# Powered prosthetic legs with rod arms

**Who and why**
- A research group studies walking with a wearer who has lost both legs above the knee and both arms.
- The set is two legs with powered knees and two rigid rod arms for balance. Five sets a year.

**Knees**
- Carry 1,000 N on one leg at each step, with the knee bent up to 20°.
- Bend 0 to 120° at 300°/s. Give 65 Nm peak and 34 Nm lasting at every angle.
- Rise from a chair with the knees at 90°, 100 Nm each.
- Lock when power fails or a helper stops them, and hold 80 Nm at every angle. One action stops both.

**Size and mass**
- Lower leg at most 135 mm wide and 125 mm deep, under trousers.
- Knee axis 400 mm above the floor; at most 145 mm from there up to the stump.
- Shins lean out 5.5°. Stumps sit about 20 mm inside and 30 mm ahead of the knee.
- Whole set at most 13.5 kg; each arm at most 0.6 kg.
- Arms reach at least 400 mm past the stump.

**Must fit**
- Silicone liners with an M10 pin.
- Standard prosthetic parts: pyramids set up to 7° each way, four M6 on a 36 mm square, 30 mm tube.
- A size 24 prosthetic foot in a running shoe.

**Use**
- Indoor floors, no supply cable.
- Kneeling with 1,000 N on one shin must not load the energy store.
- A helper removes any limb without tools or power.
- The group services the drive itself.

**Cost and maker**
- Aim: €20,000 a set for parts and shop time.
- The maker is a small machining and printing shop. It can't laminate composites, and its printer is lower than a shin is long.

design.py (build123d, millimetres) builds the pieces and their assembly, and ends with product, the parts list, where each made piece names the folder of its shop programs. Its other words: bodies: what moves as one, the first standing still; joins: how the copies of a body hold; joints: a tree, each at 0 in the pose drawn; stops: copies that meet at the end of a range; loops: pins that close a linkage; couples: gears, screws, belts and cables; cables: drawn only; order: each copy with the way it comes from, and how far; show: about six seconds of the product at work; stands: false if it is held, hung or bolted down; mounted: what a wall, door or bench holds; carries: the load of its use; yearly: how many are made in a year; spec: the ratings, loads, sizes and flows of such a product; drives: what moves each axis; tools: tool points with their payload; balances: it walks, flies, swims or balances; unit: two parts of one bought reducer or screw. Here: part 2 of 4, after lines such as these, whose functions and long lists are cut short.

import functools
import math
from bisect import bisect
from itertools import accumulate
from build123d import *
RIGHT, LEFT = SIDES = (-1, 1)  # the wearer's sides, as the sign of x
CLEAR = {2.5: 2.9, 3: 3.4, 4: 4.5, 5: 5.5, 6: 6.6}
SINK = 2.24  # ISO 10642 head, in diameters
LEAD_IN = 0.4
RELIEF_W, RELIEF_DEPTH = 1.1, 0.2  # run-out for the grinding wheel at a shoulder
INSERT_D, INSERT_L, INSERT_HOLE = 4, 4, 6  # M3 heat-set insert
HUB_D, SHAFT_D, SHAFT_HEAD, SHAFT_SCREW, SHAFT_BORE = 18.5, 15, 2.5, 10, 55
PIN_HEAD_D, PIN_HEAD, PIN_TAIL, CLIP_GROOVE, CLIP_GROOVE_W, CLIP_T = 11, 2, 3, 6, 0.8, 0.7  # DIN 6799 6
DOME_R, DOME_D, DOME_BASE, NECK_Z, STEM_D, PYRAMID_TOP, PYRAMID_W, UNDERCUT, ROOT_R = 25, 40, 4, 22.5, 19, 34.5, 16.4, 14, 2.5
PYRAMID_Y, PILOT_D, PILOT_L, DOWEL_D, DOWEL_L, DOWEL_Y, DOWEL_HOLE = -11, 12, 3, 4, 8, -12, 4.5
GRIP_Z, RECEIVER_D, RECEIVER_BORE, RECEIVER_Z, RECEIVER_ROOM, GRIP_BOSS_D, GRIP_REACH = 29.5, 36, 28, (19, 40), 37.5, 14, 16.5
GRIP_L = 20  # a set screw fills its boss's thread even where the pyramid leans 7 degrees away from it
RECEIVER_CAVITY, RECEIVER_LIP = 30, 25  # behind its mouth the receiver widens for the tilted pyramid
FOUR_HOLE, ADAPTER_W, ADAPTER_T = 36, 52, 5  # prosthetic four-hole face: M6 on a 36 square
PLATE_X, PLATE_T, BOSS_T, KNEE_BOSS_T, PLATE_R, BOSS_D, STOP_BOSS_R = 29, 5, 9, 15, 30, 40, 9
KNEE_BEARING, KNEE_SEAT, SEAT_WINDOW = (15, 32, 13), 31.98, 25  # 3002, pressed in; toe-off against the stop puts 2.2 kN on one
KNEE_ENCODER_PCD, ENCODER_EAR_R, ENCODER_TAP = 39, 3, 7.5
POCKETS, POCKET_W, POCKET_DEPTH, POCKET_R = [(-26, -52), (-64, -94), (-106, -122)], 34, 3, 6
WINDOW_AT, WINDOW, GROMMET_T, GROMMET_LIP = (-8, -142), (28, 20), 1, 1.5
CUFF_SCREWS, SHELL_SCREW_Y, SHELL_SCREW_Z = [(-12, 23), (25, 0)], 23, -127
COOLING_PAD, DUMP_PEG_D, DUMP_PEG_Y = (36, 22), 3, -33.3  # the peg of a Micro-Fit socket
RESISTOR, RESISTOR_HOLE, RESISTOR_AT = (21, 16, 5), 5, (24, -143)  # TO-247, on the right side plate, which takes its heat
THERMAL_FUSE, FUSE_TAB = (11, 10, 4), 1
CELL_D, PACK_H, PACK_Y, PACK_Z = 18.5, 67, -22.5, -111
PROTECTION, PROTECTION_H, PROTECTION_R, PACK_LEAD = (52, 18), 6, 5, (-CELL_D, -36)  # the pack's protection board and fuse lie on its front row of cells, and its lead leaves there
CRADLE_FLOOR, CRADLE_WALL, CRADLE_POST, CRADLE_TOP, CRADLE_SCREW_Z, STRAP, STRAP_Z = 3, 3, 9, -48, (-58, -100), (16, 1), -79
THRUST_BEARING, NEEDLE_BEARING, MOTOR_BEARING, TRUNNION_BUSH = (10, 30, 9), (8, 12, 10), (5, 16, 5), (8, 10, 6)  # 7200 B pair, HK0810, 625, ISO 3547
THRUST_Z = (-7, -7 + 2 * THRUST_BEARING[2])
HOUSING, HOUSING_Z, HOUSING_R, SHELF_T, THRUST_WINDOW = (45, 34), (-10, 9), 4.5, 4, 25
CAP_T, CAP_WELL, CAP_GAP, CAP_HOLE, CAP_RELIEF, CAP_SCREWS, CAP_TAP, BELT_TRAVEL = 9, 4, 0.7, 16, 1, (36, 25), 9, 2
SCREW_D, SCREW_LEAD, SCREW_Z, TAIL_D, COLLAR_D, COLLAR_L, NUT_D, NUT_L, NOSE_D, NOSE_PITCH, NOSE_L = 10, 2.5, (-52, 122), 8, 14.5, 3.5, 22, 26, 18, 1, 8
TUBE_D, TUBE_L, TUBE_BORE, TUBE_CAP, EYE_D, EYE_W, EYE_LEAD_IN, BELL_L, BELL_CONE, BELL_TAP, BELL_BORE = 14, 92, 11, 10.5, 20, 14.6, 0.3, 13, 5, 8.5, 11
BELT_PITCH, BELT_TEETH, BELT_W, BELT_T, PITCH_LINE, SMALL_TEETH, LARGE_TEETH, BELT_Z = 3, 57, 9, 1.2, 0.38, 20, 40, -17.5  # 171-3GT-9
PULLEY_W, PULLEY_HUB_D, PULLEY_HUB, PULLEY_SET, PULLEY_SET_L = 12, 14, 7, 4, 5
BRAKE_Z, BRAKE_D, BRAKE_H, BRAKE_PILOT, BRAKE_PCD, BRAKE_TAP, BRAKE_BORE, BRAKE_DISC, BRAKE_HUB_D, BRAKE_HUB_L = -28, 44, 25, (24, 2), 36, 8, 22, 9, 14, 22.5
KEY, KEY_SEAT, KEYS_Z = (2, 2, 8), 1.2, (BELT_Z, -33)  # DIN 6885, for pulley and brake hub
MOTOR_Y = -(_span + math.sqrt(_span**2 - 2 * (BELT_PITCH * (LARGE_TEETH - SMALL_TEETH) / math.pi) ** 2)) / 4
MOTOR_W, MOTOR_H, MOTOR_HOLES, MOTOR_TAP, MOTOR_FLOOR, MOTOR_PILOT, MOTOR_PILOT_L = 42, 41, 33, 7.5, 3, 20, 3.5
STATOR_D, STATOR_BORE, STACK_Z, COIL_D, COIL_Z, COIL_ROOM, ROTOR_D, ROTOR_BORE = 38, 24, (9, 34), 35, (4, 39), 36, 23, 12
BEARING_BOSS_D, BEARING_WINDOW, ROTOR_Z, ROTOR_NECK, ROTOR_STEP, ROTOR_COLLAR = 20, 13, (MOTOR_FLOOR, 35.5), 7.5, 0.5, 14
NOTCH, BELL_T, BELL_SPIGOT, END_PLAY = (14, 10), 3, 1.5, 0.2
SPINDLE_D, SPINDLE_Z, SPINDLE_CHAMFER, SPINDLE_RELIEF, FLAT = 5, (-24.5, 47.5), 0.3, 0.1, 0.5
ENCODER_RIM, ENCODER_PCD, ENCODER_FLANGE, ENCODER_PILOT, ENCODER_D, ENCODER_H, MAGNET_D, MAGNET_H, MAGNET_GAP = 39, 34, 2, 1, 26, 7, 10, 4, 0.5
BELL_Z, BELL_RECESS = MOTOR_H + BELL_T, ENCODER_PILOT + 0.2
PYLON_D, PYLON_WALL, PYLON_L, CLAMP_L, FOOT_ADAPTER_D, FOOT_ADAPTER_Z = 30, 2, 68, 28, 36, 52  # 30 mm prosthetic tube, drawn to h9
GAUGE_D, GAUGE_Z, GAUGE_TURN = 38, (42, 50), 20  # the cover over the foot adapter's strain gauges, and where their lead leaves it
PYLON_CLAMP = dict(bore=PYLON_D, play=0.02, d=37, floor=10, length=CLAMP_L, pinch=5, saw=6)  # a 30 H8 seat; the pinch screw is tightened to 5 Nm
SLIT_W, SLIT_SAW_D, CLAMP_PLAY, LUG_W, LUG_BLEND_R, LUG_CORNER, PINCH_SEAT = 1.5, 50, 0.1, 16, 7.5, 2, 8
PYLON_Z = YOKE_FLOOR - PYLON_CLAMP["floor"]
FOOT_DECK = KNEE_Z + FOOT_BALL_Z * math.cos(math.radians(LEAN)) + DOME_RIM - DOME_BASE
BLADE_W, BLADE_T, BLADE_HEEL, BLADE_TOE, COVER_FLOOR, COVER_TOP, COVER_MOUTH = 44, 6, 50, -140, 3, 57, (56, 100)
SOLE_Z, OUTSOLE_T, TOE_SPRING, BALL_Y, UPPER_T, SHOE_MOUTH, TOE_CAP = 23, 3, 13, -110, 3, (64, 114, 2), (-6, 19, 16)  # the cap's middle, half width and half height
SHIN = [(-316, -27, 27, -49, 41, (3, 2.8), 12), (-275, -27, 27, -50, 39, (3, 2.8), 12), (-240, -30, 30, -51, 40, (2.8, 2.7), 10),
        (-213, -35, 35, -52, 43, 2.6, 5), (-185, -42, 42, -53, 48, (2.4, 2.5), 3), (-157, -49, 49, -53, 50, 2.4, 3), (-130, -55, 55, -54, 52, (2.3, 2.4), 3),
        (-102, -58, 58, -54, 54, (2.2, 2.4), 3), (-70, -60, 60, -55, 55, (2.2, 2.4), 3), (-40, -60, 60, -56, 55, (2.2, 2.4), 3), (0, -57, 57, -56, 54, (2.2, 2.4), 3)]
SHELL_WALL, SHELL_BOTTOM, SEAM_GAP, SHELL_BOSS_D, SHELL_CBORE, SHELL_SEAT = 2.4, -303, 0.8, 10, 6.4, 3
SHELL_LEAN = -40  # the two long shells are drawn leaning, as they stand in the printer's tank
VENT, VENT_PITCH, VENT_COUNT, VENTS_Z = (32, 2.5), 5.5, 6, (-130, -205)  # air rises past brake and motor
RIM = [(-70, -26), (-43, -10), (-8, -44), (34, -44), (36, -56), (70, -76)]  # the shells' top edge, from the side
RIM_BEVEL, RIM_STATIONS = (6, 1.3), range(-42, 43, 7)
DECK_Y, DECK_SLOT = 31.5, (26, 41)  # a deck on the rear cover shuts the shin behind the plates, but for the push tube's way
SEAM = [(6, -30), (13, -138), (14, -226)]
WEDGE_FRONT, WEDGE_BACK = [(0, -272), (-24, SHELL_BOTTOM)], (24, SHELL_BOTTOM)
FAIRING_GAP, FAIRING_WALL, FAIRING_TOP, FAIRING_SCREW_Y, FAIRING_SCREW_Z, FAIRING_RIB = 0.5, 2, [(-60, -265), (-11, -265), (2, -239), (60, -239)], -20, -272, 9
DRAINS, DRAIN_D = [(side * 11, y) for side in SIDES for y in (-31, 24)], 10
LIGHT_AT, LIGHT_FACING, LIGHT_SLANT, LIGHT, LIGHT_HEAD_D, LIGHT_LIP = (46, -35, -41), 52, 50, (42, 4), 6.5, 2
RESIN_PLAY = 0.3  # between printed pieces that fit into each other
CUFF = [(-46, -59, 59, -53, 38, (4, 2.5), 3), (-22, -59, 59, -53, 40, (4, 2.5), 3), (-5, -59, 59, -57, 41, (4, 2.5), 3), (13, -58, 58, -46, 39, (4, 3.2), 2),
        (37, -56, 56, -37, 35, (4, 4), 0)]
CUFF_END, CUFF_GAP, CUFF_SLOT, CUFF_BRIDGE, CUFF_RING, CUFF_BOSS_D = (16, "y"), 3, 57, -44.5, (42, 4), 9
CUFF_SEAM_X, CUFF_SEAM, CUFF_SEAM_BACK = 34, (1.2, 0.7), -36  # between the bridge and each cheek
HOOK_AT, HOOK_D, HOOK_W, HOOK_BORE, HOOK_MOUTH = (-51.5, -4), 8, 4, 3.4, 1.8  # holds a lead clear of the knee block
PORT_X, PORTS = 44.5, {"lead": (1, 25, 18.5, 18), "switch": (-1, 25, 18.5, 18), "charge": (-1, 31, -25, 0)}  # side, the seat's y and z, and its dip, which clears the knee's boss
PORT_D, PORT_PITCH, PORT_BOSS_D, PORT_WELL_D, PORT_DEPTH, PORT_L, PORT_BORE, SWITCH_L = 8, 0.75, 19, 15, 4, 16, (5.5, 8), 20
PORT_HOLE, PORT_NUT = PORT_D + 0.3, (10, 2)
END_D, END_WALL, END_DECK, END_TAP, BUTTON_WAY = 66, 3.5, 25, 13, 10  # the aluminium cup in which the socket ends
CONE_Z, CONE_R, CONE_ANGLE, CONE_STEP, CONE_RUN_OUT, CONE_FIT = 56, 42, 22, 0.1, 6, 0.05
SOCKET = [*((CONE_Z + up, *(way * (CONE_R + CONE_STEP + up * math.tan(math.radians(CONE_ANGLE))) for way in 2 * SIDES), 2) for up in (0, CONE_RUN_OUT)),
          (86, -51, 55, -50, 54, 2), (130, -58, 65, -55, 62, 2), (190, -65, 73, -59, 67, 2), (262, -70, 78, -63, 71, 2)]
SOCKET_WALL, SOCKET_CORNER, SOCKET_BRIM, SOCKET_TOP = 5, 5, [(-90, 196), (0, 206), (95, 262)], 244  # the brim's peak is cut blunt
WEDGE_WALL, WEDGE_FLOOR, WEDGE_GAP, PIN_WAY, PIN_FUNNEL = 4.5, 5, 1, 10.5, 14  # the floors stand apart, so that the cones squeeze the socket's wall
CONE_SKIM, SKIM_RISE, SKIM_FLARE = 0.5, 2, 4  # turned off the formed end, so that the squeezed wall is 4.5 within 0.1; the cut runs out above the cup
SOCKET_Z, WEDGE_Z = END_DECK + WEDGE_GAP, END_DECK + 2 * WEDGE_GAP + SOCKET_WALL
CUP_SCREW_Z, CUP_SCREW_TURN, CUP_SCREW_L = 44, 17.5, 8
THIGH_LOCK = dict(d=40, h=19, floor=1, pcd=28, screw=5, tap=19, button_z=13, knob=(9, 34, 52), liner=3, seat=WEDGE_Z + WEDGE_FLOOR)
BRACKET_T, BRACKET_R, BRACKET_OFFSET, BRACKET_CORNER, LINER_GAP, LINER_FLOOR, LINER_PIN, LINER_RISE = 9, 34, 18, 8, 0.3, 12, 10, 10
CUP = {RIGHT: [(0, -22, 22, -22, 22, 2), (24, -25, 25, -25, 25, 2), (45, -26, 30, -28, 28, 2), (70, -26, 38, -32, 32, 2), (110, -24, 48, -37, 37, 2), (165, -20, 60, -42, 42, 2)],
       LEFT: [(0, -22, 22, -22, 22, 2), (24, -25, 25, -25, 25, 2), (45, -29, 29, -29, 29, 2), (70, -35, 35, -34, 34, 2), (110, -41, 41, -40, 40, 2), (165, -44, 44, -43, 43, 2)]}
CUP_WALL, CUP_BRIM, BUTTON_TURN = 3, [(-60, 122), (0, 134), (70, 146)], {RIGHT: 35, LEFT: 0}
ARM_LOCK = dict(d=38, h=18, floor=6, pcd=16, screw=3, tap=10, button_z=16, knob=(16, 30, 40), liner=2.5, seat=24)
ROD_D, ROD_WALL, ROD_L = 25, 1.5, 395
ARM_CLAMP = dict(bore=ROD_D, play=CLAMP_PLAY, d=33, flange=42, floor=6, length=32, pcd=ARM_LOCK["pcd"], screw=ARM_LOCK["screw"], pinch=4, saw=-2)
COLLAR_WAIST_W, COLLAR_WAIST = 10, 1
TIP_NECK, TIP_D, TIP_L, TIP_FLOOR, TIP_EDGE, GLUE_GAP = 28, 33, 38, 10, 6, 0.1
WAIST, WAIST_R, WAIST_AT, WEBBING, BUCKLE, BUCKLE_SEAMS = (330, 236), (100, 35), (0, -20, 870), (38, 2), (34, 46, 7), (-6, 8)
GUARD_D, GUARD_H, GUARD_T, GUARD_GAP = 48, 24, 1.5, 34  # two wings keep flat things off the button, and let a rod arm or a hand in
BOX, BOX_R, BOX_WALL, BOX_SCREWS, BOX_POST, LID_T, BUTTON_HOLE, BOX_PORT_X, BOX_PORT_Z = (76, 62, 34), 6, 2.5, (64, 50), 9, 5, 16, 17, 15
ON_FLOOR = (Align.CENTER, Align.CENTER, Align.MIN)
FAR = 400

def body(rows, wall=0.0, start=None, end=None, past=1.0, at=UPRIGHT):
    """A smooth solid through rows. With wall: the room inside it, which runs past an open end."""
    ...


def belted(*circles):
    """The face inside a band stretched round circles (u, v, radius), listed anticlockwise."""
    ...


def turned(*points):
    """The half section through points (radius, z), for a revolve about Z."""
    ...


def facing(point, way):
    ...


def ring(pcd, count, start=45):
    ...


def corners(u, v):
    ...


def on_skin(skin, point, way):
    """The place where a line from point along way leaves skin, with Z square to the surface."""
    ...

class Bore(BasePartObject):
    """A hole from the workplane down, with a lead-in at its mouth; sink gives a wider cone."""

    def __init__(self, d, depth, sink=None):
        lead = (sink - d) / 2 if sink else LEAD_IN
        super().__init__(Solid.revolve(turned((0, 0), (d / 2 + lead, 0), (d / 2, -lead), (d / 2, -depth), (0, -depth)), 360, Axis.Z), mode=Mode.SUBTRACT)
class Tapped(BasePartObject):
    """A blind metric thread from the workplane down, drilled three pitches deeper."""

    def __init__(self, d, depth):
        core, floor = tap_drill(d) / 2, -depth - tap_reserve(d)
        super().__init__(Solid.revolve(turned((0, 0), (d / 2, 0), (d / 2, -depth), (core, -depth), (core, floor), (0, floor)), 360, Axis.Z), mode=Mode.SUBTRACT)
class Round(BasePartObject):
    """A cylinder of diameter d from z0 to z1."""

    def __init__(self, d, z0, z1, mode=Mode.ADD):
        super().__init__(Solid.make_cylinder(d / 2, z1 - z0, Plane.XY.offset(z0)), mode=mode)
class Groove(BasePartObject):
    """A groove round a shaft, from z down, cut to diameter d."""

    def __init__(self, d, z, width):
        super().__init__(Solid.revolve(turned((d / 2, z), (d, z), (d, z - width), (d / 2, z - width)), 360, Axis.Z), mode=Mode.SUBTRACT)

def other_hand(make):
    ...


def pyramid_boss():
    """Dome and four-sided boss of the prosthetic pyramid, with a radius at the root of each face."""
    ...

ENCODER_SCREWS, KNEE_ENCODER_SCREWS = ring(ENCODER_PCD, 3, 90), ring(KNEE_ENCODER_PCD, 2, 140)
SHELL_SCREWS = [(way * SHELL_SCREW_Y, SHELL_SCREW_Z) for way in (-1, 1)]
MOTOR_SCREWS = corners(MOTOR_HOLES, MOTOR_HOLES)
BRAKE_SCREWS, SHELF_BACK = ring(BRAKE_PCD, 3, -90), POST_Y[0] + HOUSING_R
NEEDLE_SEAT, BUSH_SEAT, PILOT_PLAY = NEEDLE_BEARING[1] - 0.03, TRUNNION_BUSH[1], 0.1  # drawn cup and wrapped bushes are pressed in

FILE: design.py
# The thrust pair is matched back to back: the lock nut closes the gap that is ground between its inner rings, and that alone sets the preload.
# The cap's force passes from outer ring to outer ring, not through the balls; it clamps them before it meets the housing, even if the pair is 0.5 short.
CAP_RECESS = THRUST_Z[1] - HOUSING_Z[1] - CAP_GAP


def make_thrust_cap():
    """Its four screws are tightened crosswise to 1.3 Nm. At full flexion the ball nut dips into the well in its top."""
    with BuildPart() as cap:
        with BuildSketch():
            RectangleRounded(*(size + 2 * HOUSING_R for size in CAP_SCREWS), HOUSING_R)
            with Locations(*corners(*CAP_SCREWS)):
                Circle(CLEAR[3] / 2, mode=Mode.SUBTRACT)
        extrude(amount=CAP_T)
        with Locations(Plane.YX):
            Bore(THRUST_BEARING[1] + PILOT_PLAY, CAP_RECESS)
        Round(THRUST_WINDOW, 0, CAP_RECESS + CAP_RELIEF, mode=Mode.SUBTRACT)
        Round(THRUST_WINDOW, CAP_T - CAP_WELL, CAP_T, mode=Mode.SUBTRACT)
        Round(CAP_HOLE, 0, CAP_T, mode=Mode.SUBTRACT)
    return cap.part


def make_push_tube():
    """About the middle of its eye; the ball nut screws into its bell, M18 x 1."""
    r, bell = TUBE_D / 2, NUT_D / 2
    with BuildPart() as tube:
        with BuildSketch(Plane.XZ):
            with BuildLine():
                eye = RadiusArc((r, -math.sqrt((EYE_D / 2) ** 2 - r**2)), (0, EYE_D / 2), -EYE_D / 2)
                Polyline(eye @ 1, (0, -TUBE_L), (bell, -TUBE_L), (bell, BELL_L - TUBE_L), (r, BELL_L + BELL_CONE - TUBE_L), eye @ 0)
            make_face()
        revolve(axis=Axis.Z)
        with Locations(*[(side * (EYE_W + EYE_D) / 2, 0, 0) for side in SIDES]):
            Box(EYE_D, EYE_D, EYE_D, mode=Mode.SUBTRACT)
        with Locations(*[facing((side * EYE_W / 2, 0, 0), (side, 0, 0)) for side in SIDES]):
            Bore(NEEDLE_SEAT, EYE_W / 2, sink=NEEDLE_SEAT + 2 * EYE_LEAD_IN)
        Round(TUBE_BORE, -TUBE_L, -TUBE_CAP, mode=Mode.SUBTRACT)
        Round(NOSE_D - NOSE_PITCH, -TUBE_L, BELL_BORE - TUBE_L, mode=Mode.SUBTRACT)
        Round(NOSE_D, -TUBE_L, BELL_TAP - TUBE_L, mode=Mode.SUBTRACT)
    return tube.part


MOTOR_CORNER, STATOR_SEAT, SPIGOT_D = (MOTOR_W - MOTOR_HOLES) / 2, STATOR_D + 0.03, STATOR_D - 0.07


def make_motor_housing():
    with BuildPart() as housing:
        with BuildSketch():
            RectangleRounded(MOTOR_W, MOTOR_W, MOTOR_CORNER)
        extrude(amount=MOTOR_H)
        Round(MOTOR_PILOT, -MOTOR_PILOT_L, 0)
        Round(COIL_ROOM, MOTOR_FLOOR, MOTOR_H, mode=Mode.SUBTRACT)
        Round(BEARING_WINDOW, -MOTOR_PILOT_L, MOTOR_H, mode=Mode.SUBTRACT)
        with Locations((0, 0, ROTOR_Z[0])):
            Bore(*MOTOR_BEARING[1:])
        with Locations((0, 0, MOTOR_H)):
            Bore(STATOR_SEAT, MOTOR_H - STACK_Z[0])
            Box(MOTOR_W, NOTCH[0], 2 * NOTCH[1], mode=Mode.SUBTRACT)
        with Locations(Plane.XY.offset(MOTOR_H), Plane.YX):
            with Locations(*MOTOR_SCREWS):
                Tapped(3, MOTOR_TAP)
    return housing.part


def make_end_bell():
    with BuildPart() as bell:
        with BuildSketch(Plane.XY.offset(MOTOR_H)):
            RectangleRounded(MOTOR_W, MOTOR_W, MOTOR_CORNER)
            with Locations(*MOTOR_SCREWS):
                Circle(CLEAR[3] / 2, mode=Mode.SUBTRACT)
        extrude(amount=BELL_T)
        Round(SPIGOT_D, MOTOR_H - BELL_SPIGOT, MOTOR_H)
        Round(BEARING_BOSS_D, ROTOR_Z[1], MOTOR_H)
        Round(BEARING_WINDOW, ROTOR_Z[1], BELL_Z, mode=Mode.SUBTRACT)
        with Locations((0, 0, BELL_Z)):  # centres the encoder
            Bore(SEAT_WINDOW, BELL_RECESS)
        with Locations(facing((0, 0, ROTOR_Z[1]), (0, 0, -1))):
            Bore(MOTOR_BEARING[1], MOTOR_BEARING[2] + END_PLAY)
        with Locations(*ENCODER_SCREWS):
            Round(2.5, MOTOR_H - BELL_SPIGOT, BELL_Z, mode=Mode.SUBTRACT)
    return bell.part


ROTOR_SEAT = ROTOR_BORE - 0.04


def make_motor_shaft():
    """Its shoulders place the rotor and both bearings."""
    (z0, z1), (a, b), seat, neck = ROTOR_Z, STACK_Z, ROTOR_SEAT / 2, ROTOR_NECK / 2
    with BuildPart() as shaft:
        Round(SPINDLE_D, *SPINDLE_Z)
        chamfer(shaft.edges().filter_by(GeomType.CIRCLE), SPINDLE_CHAMFER)
        revolve(turned((0, z0), (neck, z0), (neck, z0 + ROTOR_STEP), (ROTOR_COLLAR / 2, z0 + ROTOR_STEP), (ROTOR_COLLAR / 2, a), (seat, a), (seat, b),
                       (seat - LEAD_IN, b + LEAD_IN), (neck, b + LEAD_IN), (neck, z1), (0, z1)), Axis.Z)
        for z in (z0, z1 + RELIEF_W):
            Groove(SPINDLE_D - 2 * SPINDLE_RELIEF, z, RELIEF_W)
        with Locations((0, FLAT - SPINDLE_D / 2, SPINDLE_Z[0])):
            Box(SPINDLE_D, SPINDLE_D, PULLEY_HUB, align=(Align.CENTER, Align.MAX, Align.MIN), mode=Mode.SUBTRACT)
    return shaft.part


# ================================================================ tube clamps, pylon and rod
def pinch_place(clamp):
    """The pinch screw's distance from the tube's axis and from the clamp's mouth, and the lug's reach."""
    out = clamp["bore"] / 2 + clamp["pinch"] / 2 + 2
    return out, clamp["pinch"] + 2, out + clamp["pinch"] + 1


def pinch_head(clamp):
    return 1.5 * clamp["pinch"] + 1.5


def slit_centre(clamp):
    """Where the slitting saw stops: in front of the lug, with the slit short of the seat's floor."""
    return -(clamp["bore"] / 2 + SLIT_SAW_D / 2 - 8), clamp["saw"] - clamp["floor"] - SLIT_SAW_D / 2


def clamp_outline(clamp):
    with BuildSketch() as outline:
        Circle(clamp["d"] / 2)
        Rectangle(LUG_W, pinch_place(clamp)[2], align=(Align.CENTER, Align.MAX))
        fillet(outline.vertices().group_by(Axis.Y)[1], LUG_BLEND_R)
        fillet(outline.vertices().group_by(Axis.Y)[0], LUG_CORNER)
    return outline.sketch


def slit_socket(blank, clamp, top=0):
    """Bores, slits and taps a tube clamp that hangs under top, with its pinch lug toward -y."""
    mouth, (out, up, _) = top - clamp["floor"] - clamp["length"], pinch_place(clamp)
    with BuildPart() as part:
        add(blank)
        with Locations(facing((0, 0, mouth), (0, 0, -1))):
            Bore(clamp["bore"] + clamp["play"], clamp["length"])
        with BuildSketch(Plane.YZ):
            y, z = slit_centre(clamp)
            with Locations((y, top + z - SLIT_SAW_D / 2)):
                SlotCenterToCenter(SLIT_SAW_D, SLIT_SAW_D, rotation=90)
        extrude(amount=SLIT_W / 2, both=True, mode=Mode.SUBTRACT)
        with Locations(facing((0, -out, mouth + up), (1, 0, 0))):
            Round(clamp["pinch"], -clamp["d"], 0, mode=Mode.SUBTRACT)
            Round(CLEAR[clamp["pinch"]], 0, clamp["d"], mode=Mode.SUBTRACT)
            Round(pinch_head(clamp), PINCH_SEAT, clamp["d"], mode=Mode.SUBTRACT)
    return part.part


def collar_waist():
    with BuildSketch() as waist:
        add(clamp_outline(ARM_CLAMP))
        offset(amount=-COLLAR_WAIST)
    return waist.sketch


def make_arm_collar():
    floor, reach = ARM_CLAMP["floor"], pinch_place(ARM_CLAMP)[2]
    lug = [(side * (LUG_W / 2 - LUG_CORNER), LUG_CORNER - reach, LUG_CORNER) for side in SIDES]
    with BuildPart() as collar:
        extrude(belted((0, 0, ARM_CLAMP["flange"] / 2), *lug), floor, dir=(0, 0, -1))
        extrude(collar_waist(), floor + COLLAR_WAIST_W, dir=(0, 0, -1))
        extrude(Pos(0, 0, -floor - COLLAR_WAIST_W) * clamp_outline(ARM_CLAMP), ARM_CLAMP["length"] - COLLAR_WAIST_W, dir=(0, 0, -1))
        with Locations(*ring(ARM_CLAMP["pcd"], 4)):
            Round(CLEAR[ARM_CLAMP["screw"]], -floor, 0, mode=Mode.SUBTRACT)
    return slit_socket(collar.part, ARM_CLAMP)


def tube(d, wall, length):
    with BuildPart() as part:
        Round(d, -length, 0)
        Round(d - 2 * wall, -length, 0, mode=Mode.SUBTRACT)
    return part.part


def make_pylon():
    return tube(PYLON_D, PYLON_WALL, PYLON_L)


def make_arm_rod():
    return tube(ROD_D, ROD_WALL, ROD_L)


def make_rod_tip():
    with BuildPart() as tip:
        with BuildSketch(Plane.XZ) as half:
            Polygon((0, -TIP_FLOOR), (TIP_D / 2, -TIP_FLOOR), (TIP_D / 2, 0), (TIP_NECK / 2, TIP_L - TIP_FLOOR), (0, TIP_L - TIP_FLOOR), align=None)
            fillet(half.vertices().group_by(Axis.X)[-1].sort_by(Axis.Y)[0], TIP_EDGE)
        revolve(axis=Axis.Z)
        with Locations((0, 0, TIP_L - TIP_FLOOR)):
            Bore(ROD_D + 2 * GLUE_GAP, TIP_L - TIP_FLOOR)
    return tip.part


@functools.cache
def shin(wall=0.0):
    return body(SHIN, wall)


@functools.cache
def cuff_skin(wall=0.0):
    return body(CUFF, wall, end=CUFF_END)


@functools.cache
def fairing_screws():
    """Two through the front shell's sides, one through the back of the rear cover."""
    return [on_skin(shin(), (0, FAIRING_SCREW_Y, FAIRING_SCREW_Z), (side, 0, 0)) for side in SIDES] + [on_skin(shin(), (0, 0, FAIRING_SCREW_Z), (0, 1, 0))]


def light_plane():
    way = Vector(math.sin(math.radians(LIGHT_FACING)), -math.cos(math.radians(LIGHT_FACING)), 0)
    return Plane(LIGHT_AT, x_dir=Vector(0, 0, 1).cross(way), z_dir=way)


def light_outline(play=0):
    """The slanted strip, with a round head at its upper end."""
    with BuildSketch(light_plane()) as outline:
        SlotOverall(LIGHT[0] - play, LIGHT[1] - play, rotation=-LIGHT_SLANT)
        with Locations(*ring(LIGHT[0] - LIGHT[1] - 2, 1, 180 - LIGHT_SLANT)):
            Circle((LIGHT_HEAD_D - play) / 2)
    return outline.sketch


def shell_half(way):
    """The front (-1) or rear (1) part of the shin's skin, with its screw bosses."""
    y, z = SHELL_SCREWS[way > 0]
    seam = [(u + way * SEAM_GAP / 2, v) for u, v in SEAM]
    bosses = [facing((side * (PLATE_X + PLATE_T), y, z), (side, 0, 0)) for side in SIDES]
    with BuildPart() as room:
        add(shin(SHELL_WALL))
        with Locations(*bosses):
            Round(SHELL_BOSS_D, 0, PLATE_X, mode=Mode.SUBTRACT)
        with BuildSketch(Plane.YZ):
            (y0, z0), (y1, z1) = RIM[-2:]
            Polygon((DECK_Y, RIM[-3][1] + 1), (y0 - SHELL_WALL, z0 - SHELL_WALL), (y1, z1 - SHELL_WALL), (y1, RIM[-3][1] + 1), align=None)
        extrude(amount=FAR, both=True, mode=Mode.SUBTRACT)
    with BuildSketch(Plane.YZ) as keep:
        with BuildLine():
            Polyline((way * FAR, SHELL_BOTTOM), (way * FAR, 0), (seam[0][0], 0), *seam)
            wedge = ThreePointArc(seam[-1], *WEDGE_FRONT) if way < 0 else Line(seam[-1], WEDGE_BACK)
            Line(wedge @ 1, (way * FAR, SHELL_BOTTOM))
        make_face()
        Polygon(*RIM, (RIM[-1][0], FAR), (RIM[0][0], FAR), align=None, mode=Mode.SUBTRACT)
    with BuildPart() as shell:
        add(shin())
        add(room.part, mode=Mode.SUBTRACT)
        extrude(keep.sketch, FAR, both=True, mode=Mode.INTERSECT)
        with Locations(*bosses):
            Round(CLEAR[3], 0, SHELL_SEAT, mode=Mode.SUBTRACT)
            Round(SHELL_CBORE, SHELL_SEAT, PLATE_X, mode=Mode.SUBTRACT)
        with Locations(*[place * Pos(0, 0, 0.5) for place in (fairing_screws()[:2] if way < 0 else fairing_screws()[2:])]):
            Bore(CLEAR[3], 2 * SHELL_WALL, sink=SINK * 3 + 1)
    return shell.part


def leaning(shell):
    with BuildPart() as part:
        add(shell.rotate(Axis.X, SHELL_LEAN))
    return part.part


def rim_bevel():
    """Sections of the bevel along the front shell's top edge."""
    (high, deep), slope, sections = RIM_BEVEL, Vector(0, *RIM[0]) - Vector(0, *RIM[1]), []
    for x in RIM_STATIONS:
        edge = Plane(on_skin(shin(), (x, *RIM[1]), slope))
        section = Plane(edge.origin, x_dir=edge.z_dir, z_dir=edge.z_dir.cross(Vector(0, 0, 1)))
        sections.append(section * Face(Wire.make_polygon([(-1.5 * deep, high / 2), (deep, -2 * high), (deep, high / 2)])))
    return sections


@functools.cache
def make_front_shell_left():
    with BuildPart() as shell:
        add(shell_half(-1))
        loft(rim_bevel(), mode=Mode.SUBTRACT)
        extrude(light_outline(), LIGHT[0] / 3, both=True, mode=Mode.SUBTRACT)
    return leaning(shell.part)


def make_front_shell_right():
    return other_hand(make_front_shell_left)


def make_rear_cover():
    with BuildPart() as cover:
        add(shell_half(1))
        with Locations((0, 0, RIM[-2][1])):
            Box(CUFF_SLOT, FAR, FAR, align=ON_FLOOR, mode=Mode.SUBTRACT)
        with BuildSketch():
            SlotOverall(2 * DECK_SLOT[1], DECK_SLOT[0], rotation=90)
        extrude(amount=RIM[-1][1], mode=Mode.SUBTRACT)
        with BuildSketch(Plane.XZ):
            with Locations(*[(0, z) for z in VENTS_Z]), GridLocations(0, VENT_PITCH, 1, VENT_COUNT):
                SlotOverall(*VENT)
        extrude(amount=-FAR, mode=Mode.SUBTRACT)
    return leaning(cover.part)


@functools.cache
def make_light_guide_left():
    with BuildPart() as guide:
        extrude(light_outline(RESIN_PLAY), LIGHT[0] / 3, both=True)
        add(shin(), mode=Mode.INTERSECT)
        add(shin(SHELL_WALL + LIGHT_LIP), mode=Mode.SUBTRACT)
    return guide.part


def make_light_guide_right():
    return other_hand(make_light_guide_left)


FAIRING_HUB_Z = (PYLON_Z - PYLON_L + CLAMP_L + 2 * RESIN_PLAY, PYLON_Z - CLAMP_L - 2 * RESIN_PLAY)


def make_ankle_fairing():
    under = SHELL_WALL + FAIRING_GAP
    with BuildPart() as room:
        add(shin(under + FAIRING_WALL))
        Round(FOOT_ADAPTER_D, *FAIRING_HUB_Z, mode=Mode.SUBTRACT)
        with Locations((0, 0, sum(FAIRING_HUB_Z) / 2)):
            Box(FAIRING_WALL * 2, FAR, FAIRING_HUB_Z[1] - FAIRING_HUB_Z[0], mode=Mode.SUBTRACT)
        with Locations((0, 0, FAIRING_HUB_Z[0])):  # a floor shuts the shin off from the shoe
            Box(FAR, FAR, FAIRING_WALL, align=ON_FLOOR, mode=Mode.SUBTRACT)
        with Locations(*fairing_screws()):
            Round(FAIRING_RIB, -2 * FAIRING_RIB, 0, mode=Mode.SUBTRACT)
    with BuildPart() as pads:  # the screws draw the shells down on these
        with Locations(*fairing_screws()):
            Round(FAIRING_RIB - 1, -under - FAIRING_WALL, 0)
        add(shin(SHELL_WALL + GLUE_GAP), mode=Mode.INTERSECT)
    with BuildPart() as fairing:
        add(shin(under))
        add(pads.part)
        add(room.part, mode=Mode.SUBTRACT)
        with BuildSketch(Plane.YZ):
            Polygon(*FAIRING_TOP[::-1], (FAIRING_TOP[0][0], SHIN[0][0] + 1), (FAIRING_TOP[-1][0], SHIN[0][0] + 1), align=None)
        extrude(amount=FAR, both=True, mode=Mode.INTERSECT)
        Round(PYLON_D + 0.4, *FAIRING_HUB_Z, mode=Mode.SUBTRACT)
        with Locations(*DRAINS):
            Round(DRAIN_D, FAIRING_HUB_Z[0], FAIRING_HUB_Z[0] + FAIRING_WALL, mode=Mode.SUBTRACT)
        with Locations(*fairing_screws()):
            Round(INSERT_D + 2 * GLUE_GAP, -under - INSERT_HOLE - 0.5, 0, mode=Mode.SUBTRACT)
    return fairing.part


def port(name):
    """The seat of a socket or switch, in a well in the back of the left cuff."""
    side, y, z, dip = PORTS[name]
    return facing((side * PORT_X, y, z), Vector(0, 1, 0).rotate(Axis.X, -dip))

@functools.cache
def make_cuff_left():
    bosses = [facing((side * (PLATE_X + PLATE_T), y, z), (side, 0, 0)) for side in SIDES for y, z in CUFF_SCREWS]
    lower, hook = [(y, z + CUFF_GAP) for y, z in RIM[:-2]], Plane.YZ.location * Pos(*HOOK_AT)
    with BuildPart() as room:
        add(cuff_skin(SHELL_WALL))
        with Locations(*bosses):
            Round(CUFF_BOSS_D, 0, PLATE_X, mode=Mode.SUBTRACT)
        with Locations(*map(port, PORTS)):
            Round(PORT_BOSS_D, -PORT_DEPTH, PORT_L, mode=Mode.SUBTRACT)
        with Locations(hook):
            Round(HOOK_D, -HOOK_W / 2, HOOK_W / 2, mode=Mode.SUBTRACT)
    with BuildPart() as seams:
        with Locations(*[(side * CUFF_SEAM_X, CUFF_SEAM_BACK, 0) for side in SIDES]):
            Box(CUFF_SEAM[0], PLATE_R, 2 * PLATE_R, align=(Align.CENTER, Align.MAX, Align.CENTER))
        add(cuff_skin(CUFF_SEAM[1]), mode=Mode.SUBTRACT)
    with BuildPart() as cuff:
        add(cuff_skin())
        add(seams.part, mode=Mode.SUBTRACT)
        with Locations(*[facing((side * CUFF_SLOT / 2, 0, 0), (side, 0, 0)) for side in SIDES]):
            Round(2 * CUFF_RING[0], -1, CUFF_RING[1])
        add(room.part, mode=Mode.SUBTRACT)
        with Locations((0, CUFF_BRIDGE, 0)):
            Box(CUFF_SLOT, FAR, FAR, align=(Align.CENTER, Align.MIN, Align.CENTER), mode=Mode.SUBTRACT)
        with BuildSketch(Plane.YZ):
            Polygon(*lower[::-1], (lower[0][0], -FAR), (FAR, -FAR), (FAR, lower[-1][1]), align=None)
        extrude(amount=FAR, both=True, mode=Mode.SUBTRACT)
        with Locations(*bosses):
            Round(CLEAR[3], 0, SHELL_SEAT, mode=Mode.SUBTRACT)
            Round(SHELL_CBORE, SHELL_SEAT, PLATE_X, mode=Mode.SUBTRACT)
        with Locations(*map(port, PORTS)):
            Round(PORT_HOLE, -PORT_DEPTH - 1, 0, mode=Mode.SUBTRACT)
            Round(PORT_WELL_D, 0, PORT_L, mode=Mode.SUBTRACT)
        with Locations(hook):
            Round(HOOK_BORE, -HOOK_W, HOOK_W, mode=Mode.SUBTRACT)
            Box(HOOK_D, HOOK_MOUTH, 2 * HOOK_W, align=(Align.MIN, Align.CENTER, Align.CENTER), mode=Mode.SUBTRACT)
    return cuff.part


def make_cuff_right():
    return other_hand(make_cuff_left)


def above(brim, top=FAR):
    """All that lies over a brim, which rises toward +x."""
    with BuildSketch(Plane.XZ) as sketch:
        with BuildLine():
            ThreePointArc(*brim)
            Polyline(brim[-1], (brim[-1][0], top), (brim[0][0], top), brim[0])
        make_face()
    return sketch.sketch


def cone(z, inward=0):
    """The radius at z of the thigh socket's cone, or of a cone that lies so far inward of it."""
    slope = math.radians(CONE_ANGLE)
    return CONE_R - (CONE_Z - z) * math.tan(slope) - inward / math.cos(slope)


def bowl(floor, inward, corner):
    """Such a cone, solid from a floor with a round corner up to the end cup's rim."""
    with BuildPart() as part:
        with BuildSketch(Plane.XZ) as half:
            Polygon((0, floor), (cone(floor, inward), floor), (cone(CONE_Z, inward), CONE_Z), (0, CONE_Z), align=None)
            fillet(half.vertices().group_by(Axis.Y)[0].sort_by(Axis.X)[-1], corner)
        revolve(axis=Axis.Z)
    return part.part


def cup_screws():
    """Two in front and two behind, square to the cone: they are screwed into the end cup, key the socket with their tips, and end short of the wedge."""
    seat = Pos(0, -cone(CUP_SCREW_Z, -END_WALL), CUP_SCREW_Z) * Rot(90 + CONE_ANGLE, 0, 0)
    return [Rot(0, 0, half + side * CUP_SCREW_TURN) * seat for half in (0, 180) for side in SIDES]


WEDGE_SCREWS, CUP_SCREW_DEPTH = ring(THIGH_LOCK["pcd"], 4), END_WALL + SOCKET_WALL + 1
SKIM_RUN_OUT = [(cone(CONE_Z + SKIM_RISE, CONE_SKIM) + out, CONE_Z + SKIM_RISE + out) for out in (0, SKIM_FLARE)]
LOCK_PLAY, LOCK_TOP = 0.4, THIGH_LOCK["floor"] + THIGH_LOCK["h"]
END_NECK = CONE_Z - (cone(CONE_Z, -END_WALL) - END_D / 2) / math.tan(math.radians(CONE_ANGLE))
WEDGE_INSIDE = [(cone(z, SOCKET_WALL + wall), z) for z, wall in ((CONE_Z, 1), (CONE_Z - 4, WEDGE_WALL), (THIGH_LOCK["seat"], WEDGE_WALL))]


def make_end_cup():
    """The lock goes in from below, with its button toward -x; the end is a prosthetic four-hole face."""
    with BuildPart() as cup:
        revolve(turned((PIN_WAY / 2, 0), (END_D / 2, 0), (END_D / 2, END_NECK), (cone(CONE_Z, -END_WALL), CONE_Z),
                       *[(cone(z, CONE_SKIM - CONE_FIT), z) for z in (CONE_Z, END_DECK)], (PIN_WAY / 2, END_DECK)), Axis.Z)
        with Locations(Plane.YX):
            Bore(THIGH_LOCK["d"] + LOCK_PLAY, LOCK_TOP)
            with Locations(*ADAPTER_SCREWS):
                Tapped(6, END_TAP)
        with Locations(*WEDGE_SCREWS):
            Round(CLEAR[5], LOCK_TOP, END_DECK, mode=Mode.SUBTRACT)
        with Locations(facing((0, 0, THIGH_LOCK["button_z"]), (-1, 0, 0))):
            Round(BUTTON_WAY, 0, END_D, mode=Mode.SUBTRACT)
        with Locations(*cup_screws()):
            Round(4, -CUP_SCREW_DEPTH, 0, mode=Mode.SUBTRACT)
    return cup.part


def make_socket_wedge():
    """Four screws into the lock draw it down, and it squeezes the socket's wall against the end cup. Nothing else fixes its height: it is drawn further as the wall creeps."""
    with BuildPart() as wedge:
        add(bowl(WEDGE_Z, SOCKET_WALL, SOCKET_CORNER))
        revolve(turned((0, CONE_Z), *WEDGE_INSIDE, (0, THIGH_LOCK["seat"])), Axis.Z, mode=Mode.SUBTRACT)
        with Locations((0, 0, THIGH_LOCK["seat"])):
            Bore(PIN_WAY, WEDGE_FLOOR, sink=PIN_FUNNEL)
            with Locations(*WEDGE_SCREWS):
                Bore(CLEAR[5], WEDGE_FLOOR, sink=SINK * 5)
    return wedge.part


def limb_cast():
    """The left thigh in its liner: the socket is formed over this."""
    with BuildPart() as cast:
        add(body(SOCKET, SOCKET_WALL, past=0))
        add(bowl(SOCKET_Z + SOCKET_WALL, SOCKET_WALL, SOCKET_CORNER))
    return cast.part


@functools.cache
def make_thigh_socket_left():
    with BuildPart() as socket:
        add(body(SOCKET))
        revolve(turned((cone(SOCKET_Z, CONE_SKIM), SOCKET_Z), *SKIM_RUN_OUT, (SKIM_RUN_OUT[1][0], SOCKET_Z)), Axis.Z, mode=Mode.SUBTRACT)
        add(bowl(SOCKET_Z + CONE_SKIM, CONE_SKIM, SOCKET_CORNER + SOCKET_WALL - CONE_SKIM))
        add(limb_cast(), mode=Mode.SUBTRACT)
        extrude(above(SOCKET_BRIM), FAR, both=True, mode=Mode.SUBTRACT)
        Round(FAR, SOCKET_TOP, FAR, mode=Mode.SUBTRACT)
        Round(PIN_WAY, SOCKET_Z, WEDGE_Z, mode=Mode.SUBTRACT)
        with Locations(*WEDGE_SCREWS):
            Round(CLEAR[5], SOCKET_Z, WEDGE_Z, mode=Mode.SUBTRACT)
        with Locations(*cup_screws()):
            Round(CLEAR[4], -CUP_SCREW_DEPTH, 0, mode=Mode.SUBTRACT)
    return socket.part


def make_thigh_socket_right():
    return other_hand(make_thigh_socket_left)


def arm_cup(side):
    """A cup for the upper arm, with the pin lock's seat in its end and the button's hole toward -x."""
    rows, lock, turn = CUP[side], ARM_LOCK, BUTTON_TURN[side]
    with BuildPart() as cup:
        add(body(rows))
        add(body(rows[1:], CUP_WALL), mode=Mode.SUBTRACT)
        extrude(above(CUP_BRIM), FAR, both=True, mode=Mode.SUBTRACT)
        Round(lock["d"] + LOCK_PLAY, lock["floor"], rows[1][0], mode=Mode.SUBTRACT)
        with Locations(*ring(lock["pcd"], 4, 45 + turn)):
            Round(CLEAR[lock["screw"]], 0, lock["floor"], mode=Mode.SUBTRACT)
        with Locations(Rot(0, 0, turn) * facing((0, 0, lock["button_z"]), (-1, 0, 0))):
            Round(PORT_D + 0.6, 0, lock["d"], mode=Mode.SUBTRACT)
    return cup.part


def make_arm_cup_left():
    return arm_cup(LEFT)


def make_arm_cup_right():
    return other_hand(lambda: arm_cup(RIGHT))


BRACKET_LOCK = (-BRACKET_OFFSET, -BRACKET_OFFSET)
ADAPTER_SCREWS = corners(FOUR_HOLE, FOUR_HOLE)
BRACKET_SCREWS = [(BRACKET_LOCK[0] + x, BRACKET_LOCK[1] + y) for x, y in ADAPTER_SCREWS]


def make_socket_bracket():
    """Sets the socket ahead of and inside the knee's line; turned a quarter, it serves the other leg."""
    back, side, _, front = [(x, y, BRACKET_CORNER) for x, y in ADAPTER_SCREWS]
    with BuildPart() as bracket:
        extrude(belted(back, side, (*BRACKET_LOCK, BRACKET_R), front), BRACKET_T, dir=(0, 0, 1))
        with Locations(*ADAPTER_SCREWS):
            Round(6, 0, BRACKET_T, mode=Mode.SUBTRACT)
        with Locations(*[facing((x, y, 0), (0, 0, -1)) for x, y in BRACKET_SCREWS]):
            Bore(CLEAR[6], BRACKET_T, sink=SINK * 6)
    return bracket.part


# ================================================================ stop box; its open side lies on z = 0, and +y is up
def box_ports():
    return [facing((side * BOX_PORT_X, -BOX[1] / 2, BOX_PORT_Z), (0, -1, 0)) for side in SIDES]


def make_stop_box():
    with BuildPart() as box:
        with BuildSketch():
            RectangleRounded(*BOX[:2], BOX_R)
        extrude(amount=BOX[2])
        chamfer(box.edges().group_by(Axis.Z)[-1], 1.5)
        with BuildSketch():
            RectangleRounded(BOX[0] - 2 * BOX_WALL, BOX[1] - 2 * PORT_DEPTH, BOX_R - BOX_WALL)
            with Locations(*corners(*BOX_SCREWS)):
                Rectangle(BOX_POST, BOX_POST, mode=Mode.SUBTRACT)
        extrude(amount=BOX[2] - BOX_WALL, mode=Mode.SUBTRACT)
        Round(BUTTON_HOLE + 0.3, 0, BOX[2], mode=Mode.SUBTRACT)
        with Locations(*corners(*BOX_SCREWS)):
            Round(INSERT_D, 0, INSERT_HOLE + 1, mode=Mode.SUBTRACT)
        with Locations(*box_ports()):
            Round(PORT_HOLE, -BOX_POST, 0, mode=Mode.SUBTRACT)
    return box.part


def make_box_lid():
    with BuildPart() as lid:
        with BuildSketch():
            RectangleRounded(*BOX[:2], BOX_R)
        extrude(amount=-LID_T)
        Box(FAR, WEBBING[0] + 1, 2 * (WEBBING[1] - 0.5), mode=Mode.SUBTRACT)  # squeezes the belt against the box
        with Locations(*[facing((x, y, -LID_T), (0, 0, -1)) for x, y in corners(*BOX_SCREWS)]):
            Bore(CLEAR[3], LID_T, sink=SINK * 3)
    return lid.part


# ================================================================ bought: fasteners and bearings
def screw(half_head, d, length, key, top):
    with BuildPart() as part:
        revolve(turned((0, -length), (0.38 * d, -length), (d / 2, 0.12 * d - length), *half_head, (0, top)), Axis.Z)
        with BuildSketch(Plane.XY.offset(top)):
            RegularPolygon(key / 2, 6, major_radius=False)
        extrude(amount=-0.35 * d, mode=Mode.SUBTRACT)
    return part.part


def make_cap_screw(d, length):
    head, key = {2.5: (4.5, 2), 3: (5.5, 2.5), 4: (7, 3), 5: (8.5, 4)}[d]
    return screw([(d / 2, 0), (head / 2, 0), (head / 2, 0.9 * d), (0.45 * head, d)], d, length, key, d)


def make_button_screw(d, length):
    head, key = {3: (5.7, 2), 4: (7.6, 2.5), 5: (9.5, 3), 10: (17.5, 6)}[d]
    return screw([(d / 2, 0), (head / 2, 0), (head / 2, 0.08 * d), (0.45 * head, 0.22 * d), (0.4 * d, 0.55 * d)], d, length, key, 0.55 * d)


def make_sunk_screw(d, length):
    return screw([(d / 2, -(SINK - 1) * d / 2), (SINK * d / 2, 0)], d, length, {3: 2, 4: 2.5, 5: 3, 6: 4}[d], 0)


def make_set_screw(d, length):
    return screw([(d / 2, 0)], d, length, d / 2, 0)


def make_dowel():
    with BuildPart() as dowel:
        Round(DOWEL_D, 0, DOWEL_L)
        chamfer(dowel.edges().filter_by(GeomType.CIRCLE), LEAD_IN)
    return dowel.part


def make_ring(bore, d, z0, z1):
    with BuildPart() as part:
        Round(d, z0, z1)
        Round(bore, z0, z1, mode=Mode.SUBTRACT)
    return part.part


def race(bore, d, width):
    with BuildPart() as part:
        add(make_ring(bore, d, 0, width))
        chamfer(part.edges().filter_by(GeomType.CIRCLE), 0.3)
    return part.part


def make_inner_ring(bore, d, width):
    return race(bore, bore + 0.32 * (d - bore), width)


def make_outer_ring(bore, d, width):
    return race(bore + 0.32 * (d - bore) + 0.5, d, width)


def make_nut(d, flats, height):
    with BuildPart() as nut:
        with BuildSketch():
            RegularPolygon(flats / 2, 6, major_radius=False)
            Circle(d / 2, mode=Mode.SUBTRACT)
        extrude(amount=height)
    return nut.part


def make_clip():
    with BuildPart() as clip:
        with BuildSketch():
            Circle(CLIP_GROOVE)
            Circle(CLIP_GROOVE / 2, mode=Mode.SUBTRACT)
            Rectangle(2 * CLIP_GROOVE, 0.88 * CLIP_GROOVE, align=(Align.MIN, Align.CENTER), mode=Mode.SUBTRACT)
        extrude(amount=CLIP_T)
    return clip.part


# ================================================================ bought: drive
KEY_PLACES = [Pos(0, TAIL_D / 2 - KEY_SEAT, z) for z in KEYS_Z]


def make_key():
    with BuildPart() as key:
        with BuildSketch(Plane.XZ):
            SlotOverall(KEY[2], KEY[0], rotation=90)
        extrude(amount=-KEY[1])
    return key.part


def keyed_bore():
    with BuildSketch() as bore:
        Circle(TAIL_D / 2)
        Rectangle(KEY[0], TAIL_D / 2 + KEY[1] / 2, align=(Align.CENTER, Align.MIN))
    return bore.sketch


def make_ball_screw():
    (low, high), key = SCREW_Z, make_key()
    with BuildPart() as part:
        Round(TAIL_D, low, THRUST_Z[1])
        Round(THRUST_BEARING[0], THRUST_Z[0] + 1, THRUST_Z[1])  # short of the lower ring's face, so that the lock nut clamps
        Round(COLLAR_D, THRUST_Z[1], THRUST_Z[1] + COLLAR_L)
        Round(SCREW_D, THRUST_Z[1], high)
        chamfer(part.edges().filter_by(GeomType.CIRCLE).sort_by(Axis.Z)[-1], 0.5)
        with Locations(*KEY_PLACES):
            add(key, mode=Mode.SUBTRACT)
    return part.part


def make_ball_nut():
    with BuildPart() as nut:
        Round(NUT_D, -NUT_L, 0)
        chamfer(nut.edges().filter_by(GeomType.CIRCLE).sort_by(Axis.Z)[0], 1)
        with Locations(*[(side * NUT_D * 0.95, 0, -NUT_L) for side in SIDES]):  # spanner flats
            Box(NUT_D, NUT_D, NUT_L * 0.7, mode=Mode.SUBTRACT)
        Round(NOSE_D, 0, NOSE_L)
        Round(SCREW_D + 0.06, -NUT_L, NOSE_L, mode=Mode.SUBTRACT)
    return nut.part


def tip_radius(teeth):
    return teeth * BELT_PITCH / math.tau - PITCH_LINE


SMALL_SET_Z = -(PULLEY_W + PULLEY_HUB) / 2


def pulley(teeth):
    """3MGT, about the middle of the belt."""
    with BuildPart() as part:
        with BuildSketch():
            Circle(tip_radius(teeth))
            with PolarLocations(tip_radius(teeth) - 0.35, teeth):
                Circle(0.9, mode=Mode.SUBTRACT)
        extrude(amount=PULLEY_W / 2, both=True)
    return part.part


def make_motor_pulley():
    with BuildPart() as part:
        add(pulley(SMALL_TEETH))
        for z in (-PULLEY_W / 2, PULLEY_W / 2 - 1):
            Round(2 * tip_radius(SMALL_TEETH) + 4, z, z + 1)
        Round(PULLEY_HUB_D, -PULLEY_W / 2 - PULLEY_HUB, -PULLEY_W / 2)
        Round(SPINDLE_D, -FAR, FAR, mode=Mode.SUBTRACT)
        with Locations(facing((0, 0, SMALL_SET_Z), (0, -1, 0))):
            Round(PULLEY_SET, 0, PULLEY_W, mode=Mode.SUBTRACT)
    return part.part


def make_screw_pulley():
    """Without flanges: it slides into the belt."""
    with BuildPart() as part:
        add(pulley(LARGE_TEETH))
        Round(COLLAR_D, 0, THRUST_Z[0] - BELT_Z)
        extrude(keyed_bore(), PULLEY_W, both=True, mode=Mode.SUBTRACT)
    return part.part


def make_timing_belt():
    loop = lambda more: belted((0, 0, tip_radius(LARGE_TEETH) + more), (0, MOTOR_Y, tip_radius(SMALL_TEETH) + more))
    with BuildPart() as belt:
        extrude(loop(BELT_T), BELT_W / 2, both=True)
        extrude(loop(0.02), BELT_W / 2, both=True, mode=Mode.SUBTRACT)
    return belt.part


def make_stator():
    with BuildPart() as stator:
        Round(STATOR_D, *STACK_Z)
        with BuildSketch(Plane.XY.offset(COIL_Z[0])):
            with PolarLocations((COIL_D + STATOR_BORE) / 4, 12):
                RectangleRounded((COIL_D - STATOR_BORE) / 2 - 0.6, 6, 1.5)
        extrude(amount=COIL_Z[1] - COIL_Z[0])
        Round(STATOR_BORE, *COIL_Z, mode=Mode.SUBTRACT)
    return stator.part


def make_brake():
    """It hangs under its mounting face, on z = 0."""
    with BuildPart() as brake:
        Round(BRAKE_D, -BRAKE_H, 0)
        Round(BRAKE_PILOT[0] - 0.04, 0, BRAKE_PILOT[1])
        Groove(BRAKE_D - 2, 2 - BRAKE_DISC, 2)
        Round(BRAKE_HUB_D + 0.4, -BRAKE_H, BRAKE_PILOT[1], mode=Mode.SUBTRACT)
        Round(BRAKE_BORE, -BRAKE_H, -BRAKE_DISC, mode=Mode.SUBTRACT)
        with Locations(*BRAKE_SCREWS):
            Round(3, -BRAKE_TAP, 0, mode=Mode.SUBTRACT)
    return brake.part


def make_brake_hub():
    with BuildPart() as hub:
        Round(BRAKE_HUB_D, 0, BRAKE_HUB_L)
        extrude(keyed_bore(), BRAKE_HUB_L, mode=Mode.SUBTRACT)
    return hub.part


def make_dump_resistor():
    """About its screw hole, with its leads toward +x."""
    with BuildPart() as resistor:
        with Locations((RESISTOR[0] / 2 - RESISTOR_HOLE, 0, 0)):
            Box(*RESISTOR, align=ON_FLOOR)
        Round(CLEAR[3], 0, RESISTOR[2], mode=Mode.SUBTRACT)
    return resistor.part


def make_thermal_fuse():
    """About the hole in its tab, with its leads toward +x; it lies on the dump resistor's back, under the same screw."""
    with BuildPart() as fuse:
        with Locations((RESISTOR[0] - RESISTOR_HOLE, 0, 0)):
            Box(RESISTOR[0], THERMAL_FUSE[1], FUSE_TAB, align=(Align.MAX, Align.CENTER, Align.MIN))
            Box(*THERMAL_FUSE, align=(Align.MAX, Align.CENTER, Align.MIN))
        Round(CLEAR[3], 0, FUSE_TAB, mode=Mode.SUBTRACT)
    return fuse.part


def make_encoder(screws):
    with BuildPart() as encoder:
        Round(ENCODER_RIM, 0, ENCODER_FLANGE)
        with Locations(*screws):
            Round(2 * ENCODER_EAR_R, 0, ENCODER_FLANGE)
        Round(SEAT_WINDOW - 0.04, -ENCODER_PILOT, 0)
        Round(ENCODER_D, 0, ENCODER_H)
        with Locations((0, -ENCODER_D / 2, ENCODER_FLANGE)):  # keyed socket
            Box(10, 8, ENCODER_H - ENCODER_FLANGE, align=ON_FLOOR)
        Round(HUB_D + 2, -ENCODER_PILOT, 1.5, mode=Mode.SUBTRACT)
        Round(MAGNET_D + 1, 0, MAGNET_GAP + MAGNET_H + 0.5, mode=Mode.SUBTRACT)
        with Locations(*screws):
            Round(CLEAR[2.5], 0, ENCODER_FLANGE, mode=Mode.SUBTRACT)
    return encoder.part


def make_encoder_magnet():
    with BuildPart() as magnet:
        Round(MAGNET_D, MAGNET_GAP, MAGNET_GAP + MAGNET_H)
        Round(SPINDLE_D + 0.03, 0, MAGNET_GAP + MAGNET_H - 1, mode=Mode.SUBTRACT)
    return magnet.part


CELLS = [(x * CELL_D, PACK_Y + y * CELL_D / 2) for x in (-1, 0, 1) for y in (-1, 1)]


def make_battery():
    with BuildPart() as pack:
        with BuildSketch(Plane.XY.offset(PACK_Z)):
            with Locations((0, PACK_Y)):
                RectangleRounded(3 * CELL_D - 5, 2 * CELL_D - 5, CELL_D / 2 - 1)
            with Locations(*CELLS):
                Circle(CELL_D / 2 - 0.01)
        extrude(amount=PACK_H)
        with BuildSketch(Plane.XY.offset(PACK_Z + PACK_H)):
            with Locations((0, PACK_Y - CELL_D / 2)):
                RectangleRounded(*PROTECTION, PROTECTION_R)
        extrude(amount=PROTECTION_H)
    return pack.part


def make_strap():
    loop = lambda more: belted(*[(x * (1.5 * CELL_D - r), y, r + more) for x, y, r in ((1, PACK_Y + CELL_D + CRADLE_WALL - 0.01, 0.01), (-1, PACK_Y + CELL_D + CRADLE_WALL - 0.01, 0.01),
                                                                                       (-1, PACK_Y - CELL_D / 2, CELL_D / 2), (1, PACK_Y - CELL_D / 2, CELL_D / 2))])
    with BuildPart() as strap:
        extrude(loop(STRAP[1]), STRAP[0] / 2, both=True)
        extrude(loop(0), STRAP[0] / 2, both=True, mode=Mode.SUBTRACT)
    return strap.part


def make_window_grommet():
    with BuildPart() as grommet:
        for more, z0, z1, mode in ((GROMMET_LIP, -GROMMET_T, 0, Mode.ADD), (0, 0, PLATE_T, Mode.ADD), (GROMMET_LIP, PLATE_T, PLATE_T + GROMMET_T, Mode.ADD),
                                   (-GROMMET_T, -GROMMET_T, PLATE_T + GROMMET_T, Mode.SUBTRACT)):
            with BuildSketch(Plane.XY.offset(z0)):
                RectangleRounded(*(size + 2 * more for size in WINDOW), POCKET_R + more)
            extrude(amount=z1 - z0, mode=mode)
    return grommet.part


def make_cooling_pad():
    """As it is squeezed between the driver board and the side plate."""
    with BuildPart() as pad:
        Box(*COOLING_PAD, BOSS_T - PLATE_T, align=(Align.CENTER, Align.CENTER, Align.MAX))
    return pad.part


def between_lugs(length):
    """What is missing round the two solder lugs at the end of a panel part."""
    with BuildPart() as air:
        with BuildSketch(Plane.XY.offset(-length)):
            Circle(PORT_D)
            with GridLocations(2.4, 0, 2, 1):
                Rectangle(0.6, 2.5, mode=Mode.SUBTRACT)
        extrude(amount=3)
    return air.part


def make_panel_socket():
    with BuildPart() as socket:
        Round(PORT_D, -PORT_L, 0)
        Round(PORT_D + 3, 0, 2)
        Round(PORT_BORE[0], -PORT_BORE[1], 2, mode=Mode.SUBTRACT)
        add(between_lugs(PORT_L), mode=Mode.SUBTRACT)
    return socket.part


def make_charge_cap():
    with BuildPart() as cap:
        Round(PORT_D + 4, 2, 4)
        Round(PORT_BORE[0] + 0.1, -2, 2)
    return cap.part


PLUG_L = 14


def make_plug():
    with BuildPart() as plug:
        revolve(turned((0, -PORT_BORE[1]), (PORT_BORE[0] / 2, -PORT_BORE[1]), (PORT_BORE[0] / 2, 2), (PORT_D / 2, 2), (PORT_D / 2, PLUG_L - 5), (2.5, PLUG_L), (0, PLUG_L)), Axis.Z)
    return plug.part


def make_power_switch():
    with BuildPart() as switch:
        Round(PORT_D, -SWITCH_L, 0)
        Round(PORT_D + 3, 0, 1.5)
        Round(PORT_D - 1.5, 0, 3)
        add(between_lugs(SWITCH_L), mode=Mode.SUBTRACT)
    return switch.part


def make_stop_button():
    with BuildPart() as button:
        Round(BUTTON_HOLE, -24, 0)
        revolve(turned((0, 0), (11, 0), (11, 4), (6, 4), (6, 10), (15, 11), (15, 16), (10, 19), (0, 20)), Axis.Z)
    return button.part


def make_button_guard():
    with BuildPart() as guard:
        Round(GUARD_D, 0, GUARD_H)
        Round(GUARD_D - 4 * GUARD_T, GUARD_T, GUARD_H, mode=Mode.SUBTRACT)
        with Locations((0, 0, GUARD_H / 4)):
            Box(GUARD_GAP, FAR, GUARD_H, align=ON_FLOOR, mode=Mode.SUBTRACT)
        Round(BUTTON_HOLE + 0.3, 0, GUARD_T, mode=Mode.SUBTRACT)
    return guard.part


# ================================================================ bought: prosthetic parts
def grip_axes():
    """Where each set screw's axis meets the face of an upright pyramid; Z points out of the receiver."""
    slope = math.radians(UNDERCUT)
    face = PYRAMID_W / 2 - (PYRAMID_TOP - GRIP_Z) * math.tan(slope)
    return [Rot(0, 0, 90 * k) * facing((face, 0, GRIP_Z), (math.cos(slope), 0, -math.sin(slope))) for k in range(4)]


def grip_screws(roll):
    """The four set screws, run in until their tips meet a pyramid that is rolled in the receiver."""
    places = []
    for axis in grip_axes():
        line, face = Plane(axis), Plane(Rot(0, roll, 0) * axis)
        square = line.z_dir.dot(face.z_dir)
        back = ((face.origin - line.origin).dot(face.z_dir) + 0.425 * 8 * math.sqrt(max(1 - square**2, 0))) / square
        places.append(axis * Pos(0, 0, back + GRIP_L))
    return places


def receiver():
    with BuildPart() as part:
        Round(RECEIVER_D, *RECEIVER_Z)
        with Locations(*grip_axes()):
            Round(GRIP_BOSS_D, 0, GRIP_REACH)
            Round(8, -1, GRIP_REACH, mode=Mode.SUBTRACT)
        Round(RECEIVER_BORE, 0, RECEIVER_ROOM, mode=Mode.SUBTRACT)
        Round(RECEIVER_CAVITY, RECEIVER_LIP, RECEIVER_ROOM, mode=Mode.SUBTRACT)
        Sphere(DOME_R, mode=Mode.SUBTRACT)
    return part.part


def make_socket_adapter():
    with BuildPart() as adapter:
        add(receiver())
        with BuildSketch(Plane.XY.offset(RECEIVER_Z[1])):
            RectangleRounded(ADAPTER_W, ADAPTER_W, BRACKET_CORNER)
        extrude(amount=ADAPTER_T)
        with Locations(*[facing((x, y, RECEIVER_Z[1]), (0, 0, -1)) for x, y in ADAPTER_SCREWS]):
            Bore(CLEAR[6], ADAPTER_T, sink=SINK * 6)
    return adapter.part


def make_foot_adapter():
    top, (out, up, reach) = FOOT_ADAPTER_Z + CLAMP_L, pinch_place(PYLON_CLAMP)
    with BuildPart() as adapter:
        add(receiver())
        Round(FOOT_ADAPTER_D, RECEIVER_Z[1], top)
        Round(GAUGE_D, *GAUGE_Z)
        with Locations((0, 0, top - up)):
            Box(2 * PINCH_SEAT, reach, 2 * up, align=(Align.CENTER, Align.MAX, Align.CENTER))
        with Locations((0, 0, top)):
            Bore(PYLON_D + CLAMP_PLAY, CLAMP_L)
            Box(SLIT_W, reach, CLAMP_L - 3, align=(Align.CENTER, Align.MAX, Align.MAX), mode=Mode.SUBTRACT)
        with Locations(facing((0, -out, top - up), (1, 0, 0))):
            Round(5, -FOOT_ADAPTER_D, 0, mode=Mode.SUBTRACT)
            Round(CLEAR[5], 0, FOOT_ADAPTER_D, mode=Mode.SUBTRACT)
            Round(9, PINCH_SEAT, FOOT_ADAPTER_D, mode=Mode.SUBTRACT)
    return adapter.part


def make_foot_pyramid():
    return pyramid_boss()


def make_spring_foot():
    """A keel that sweeps from the pyramid down to the toe of a sole plate, with a heel pad between them."""
    sole = SOLE_Z + COVER_FLOOR
    with BuildPart() as foot:
        with BuildSketch(Plane.YZ):
            with BuildLine():
                Polyline((BLADE_TOE, sole + BLADE_T), (BLADE_TOE, sole), (BLADE_HEEL, sole), (BLADE_HEEL, sole + 4), (DOME_R, sole + 4), (DOME_R, FOOT_DECK), (-DOME_R, FOOT_DECK))
                Spline((-DOME_R, FOOT_DECK), (BLADE_TOE, sole + BLADE_T), tangents=[(-1, 0), (-1, 0)])
            make_face()
            with BuildLine():
                Polyline((-100, sole + 4), (0, sole + 4), (0, FOOT_DECK - BLADE_T), (-DOME_R, FOOT_DECK - BLADE_T))
                Spline((-DOME_R, FOOT_DECK - BLADE_T), (-100, sole + 4), tangents=[(-1, 0), (-1, -0.3)])
            make_face(mode=Mode.SUBTRACT)
        extrude(amount=BLADE_W / 2, both=True)
    return foot.part
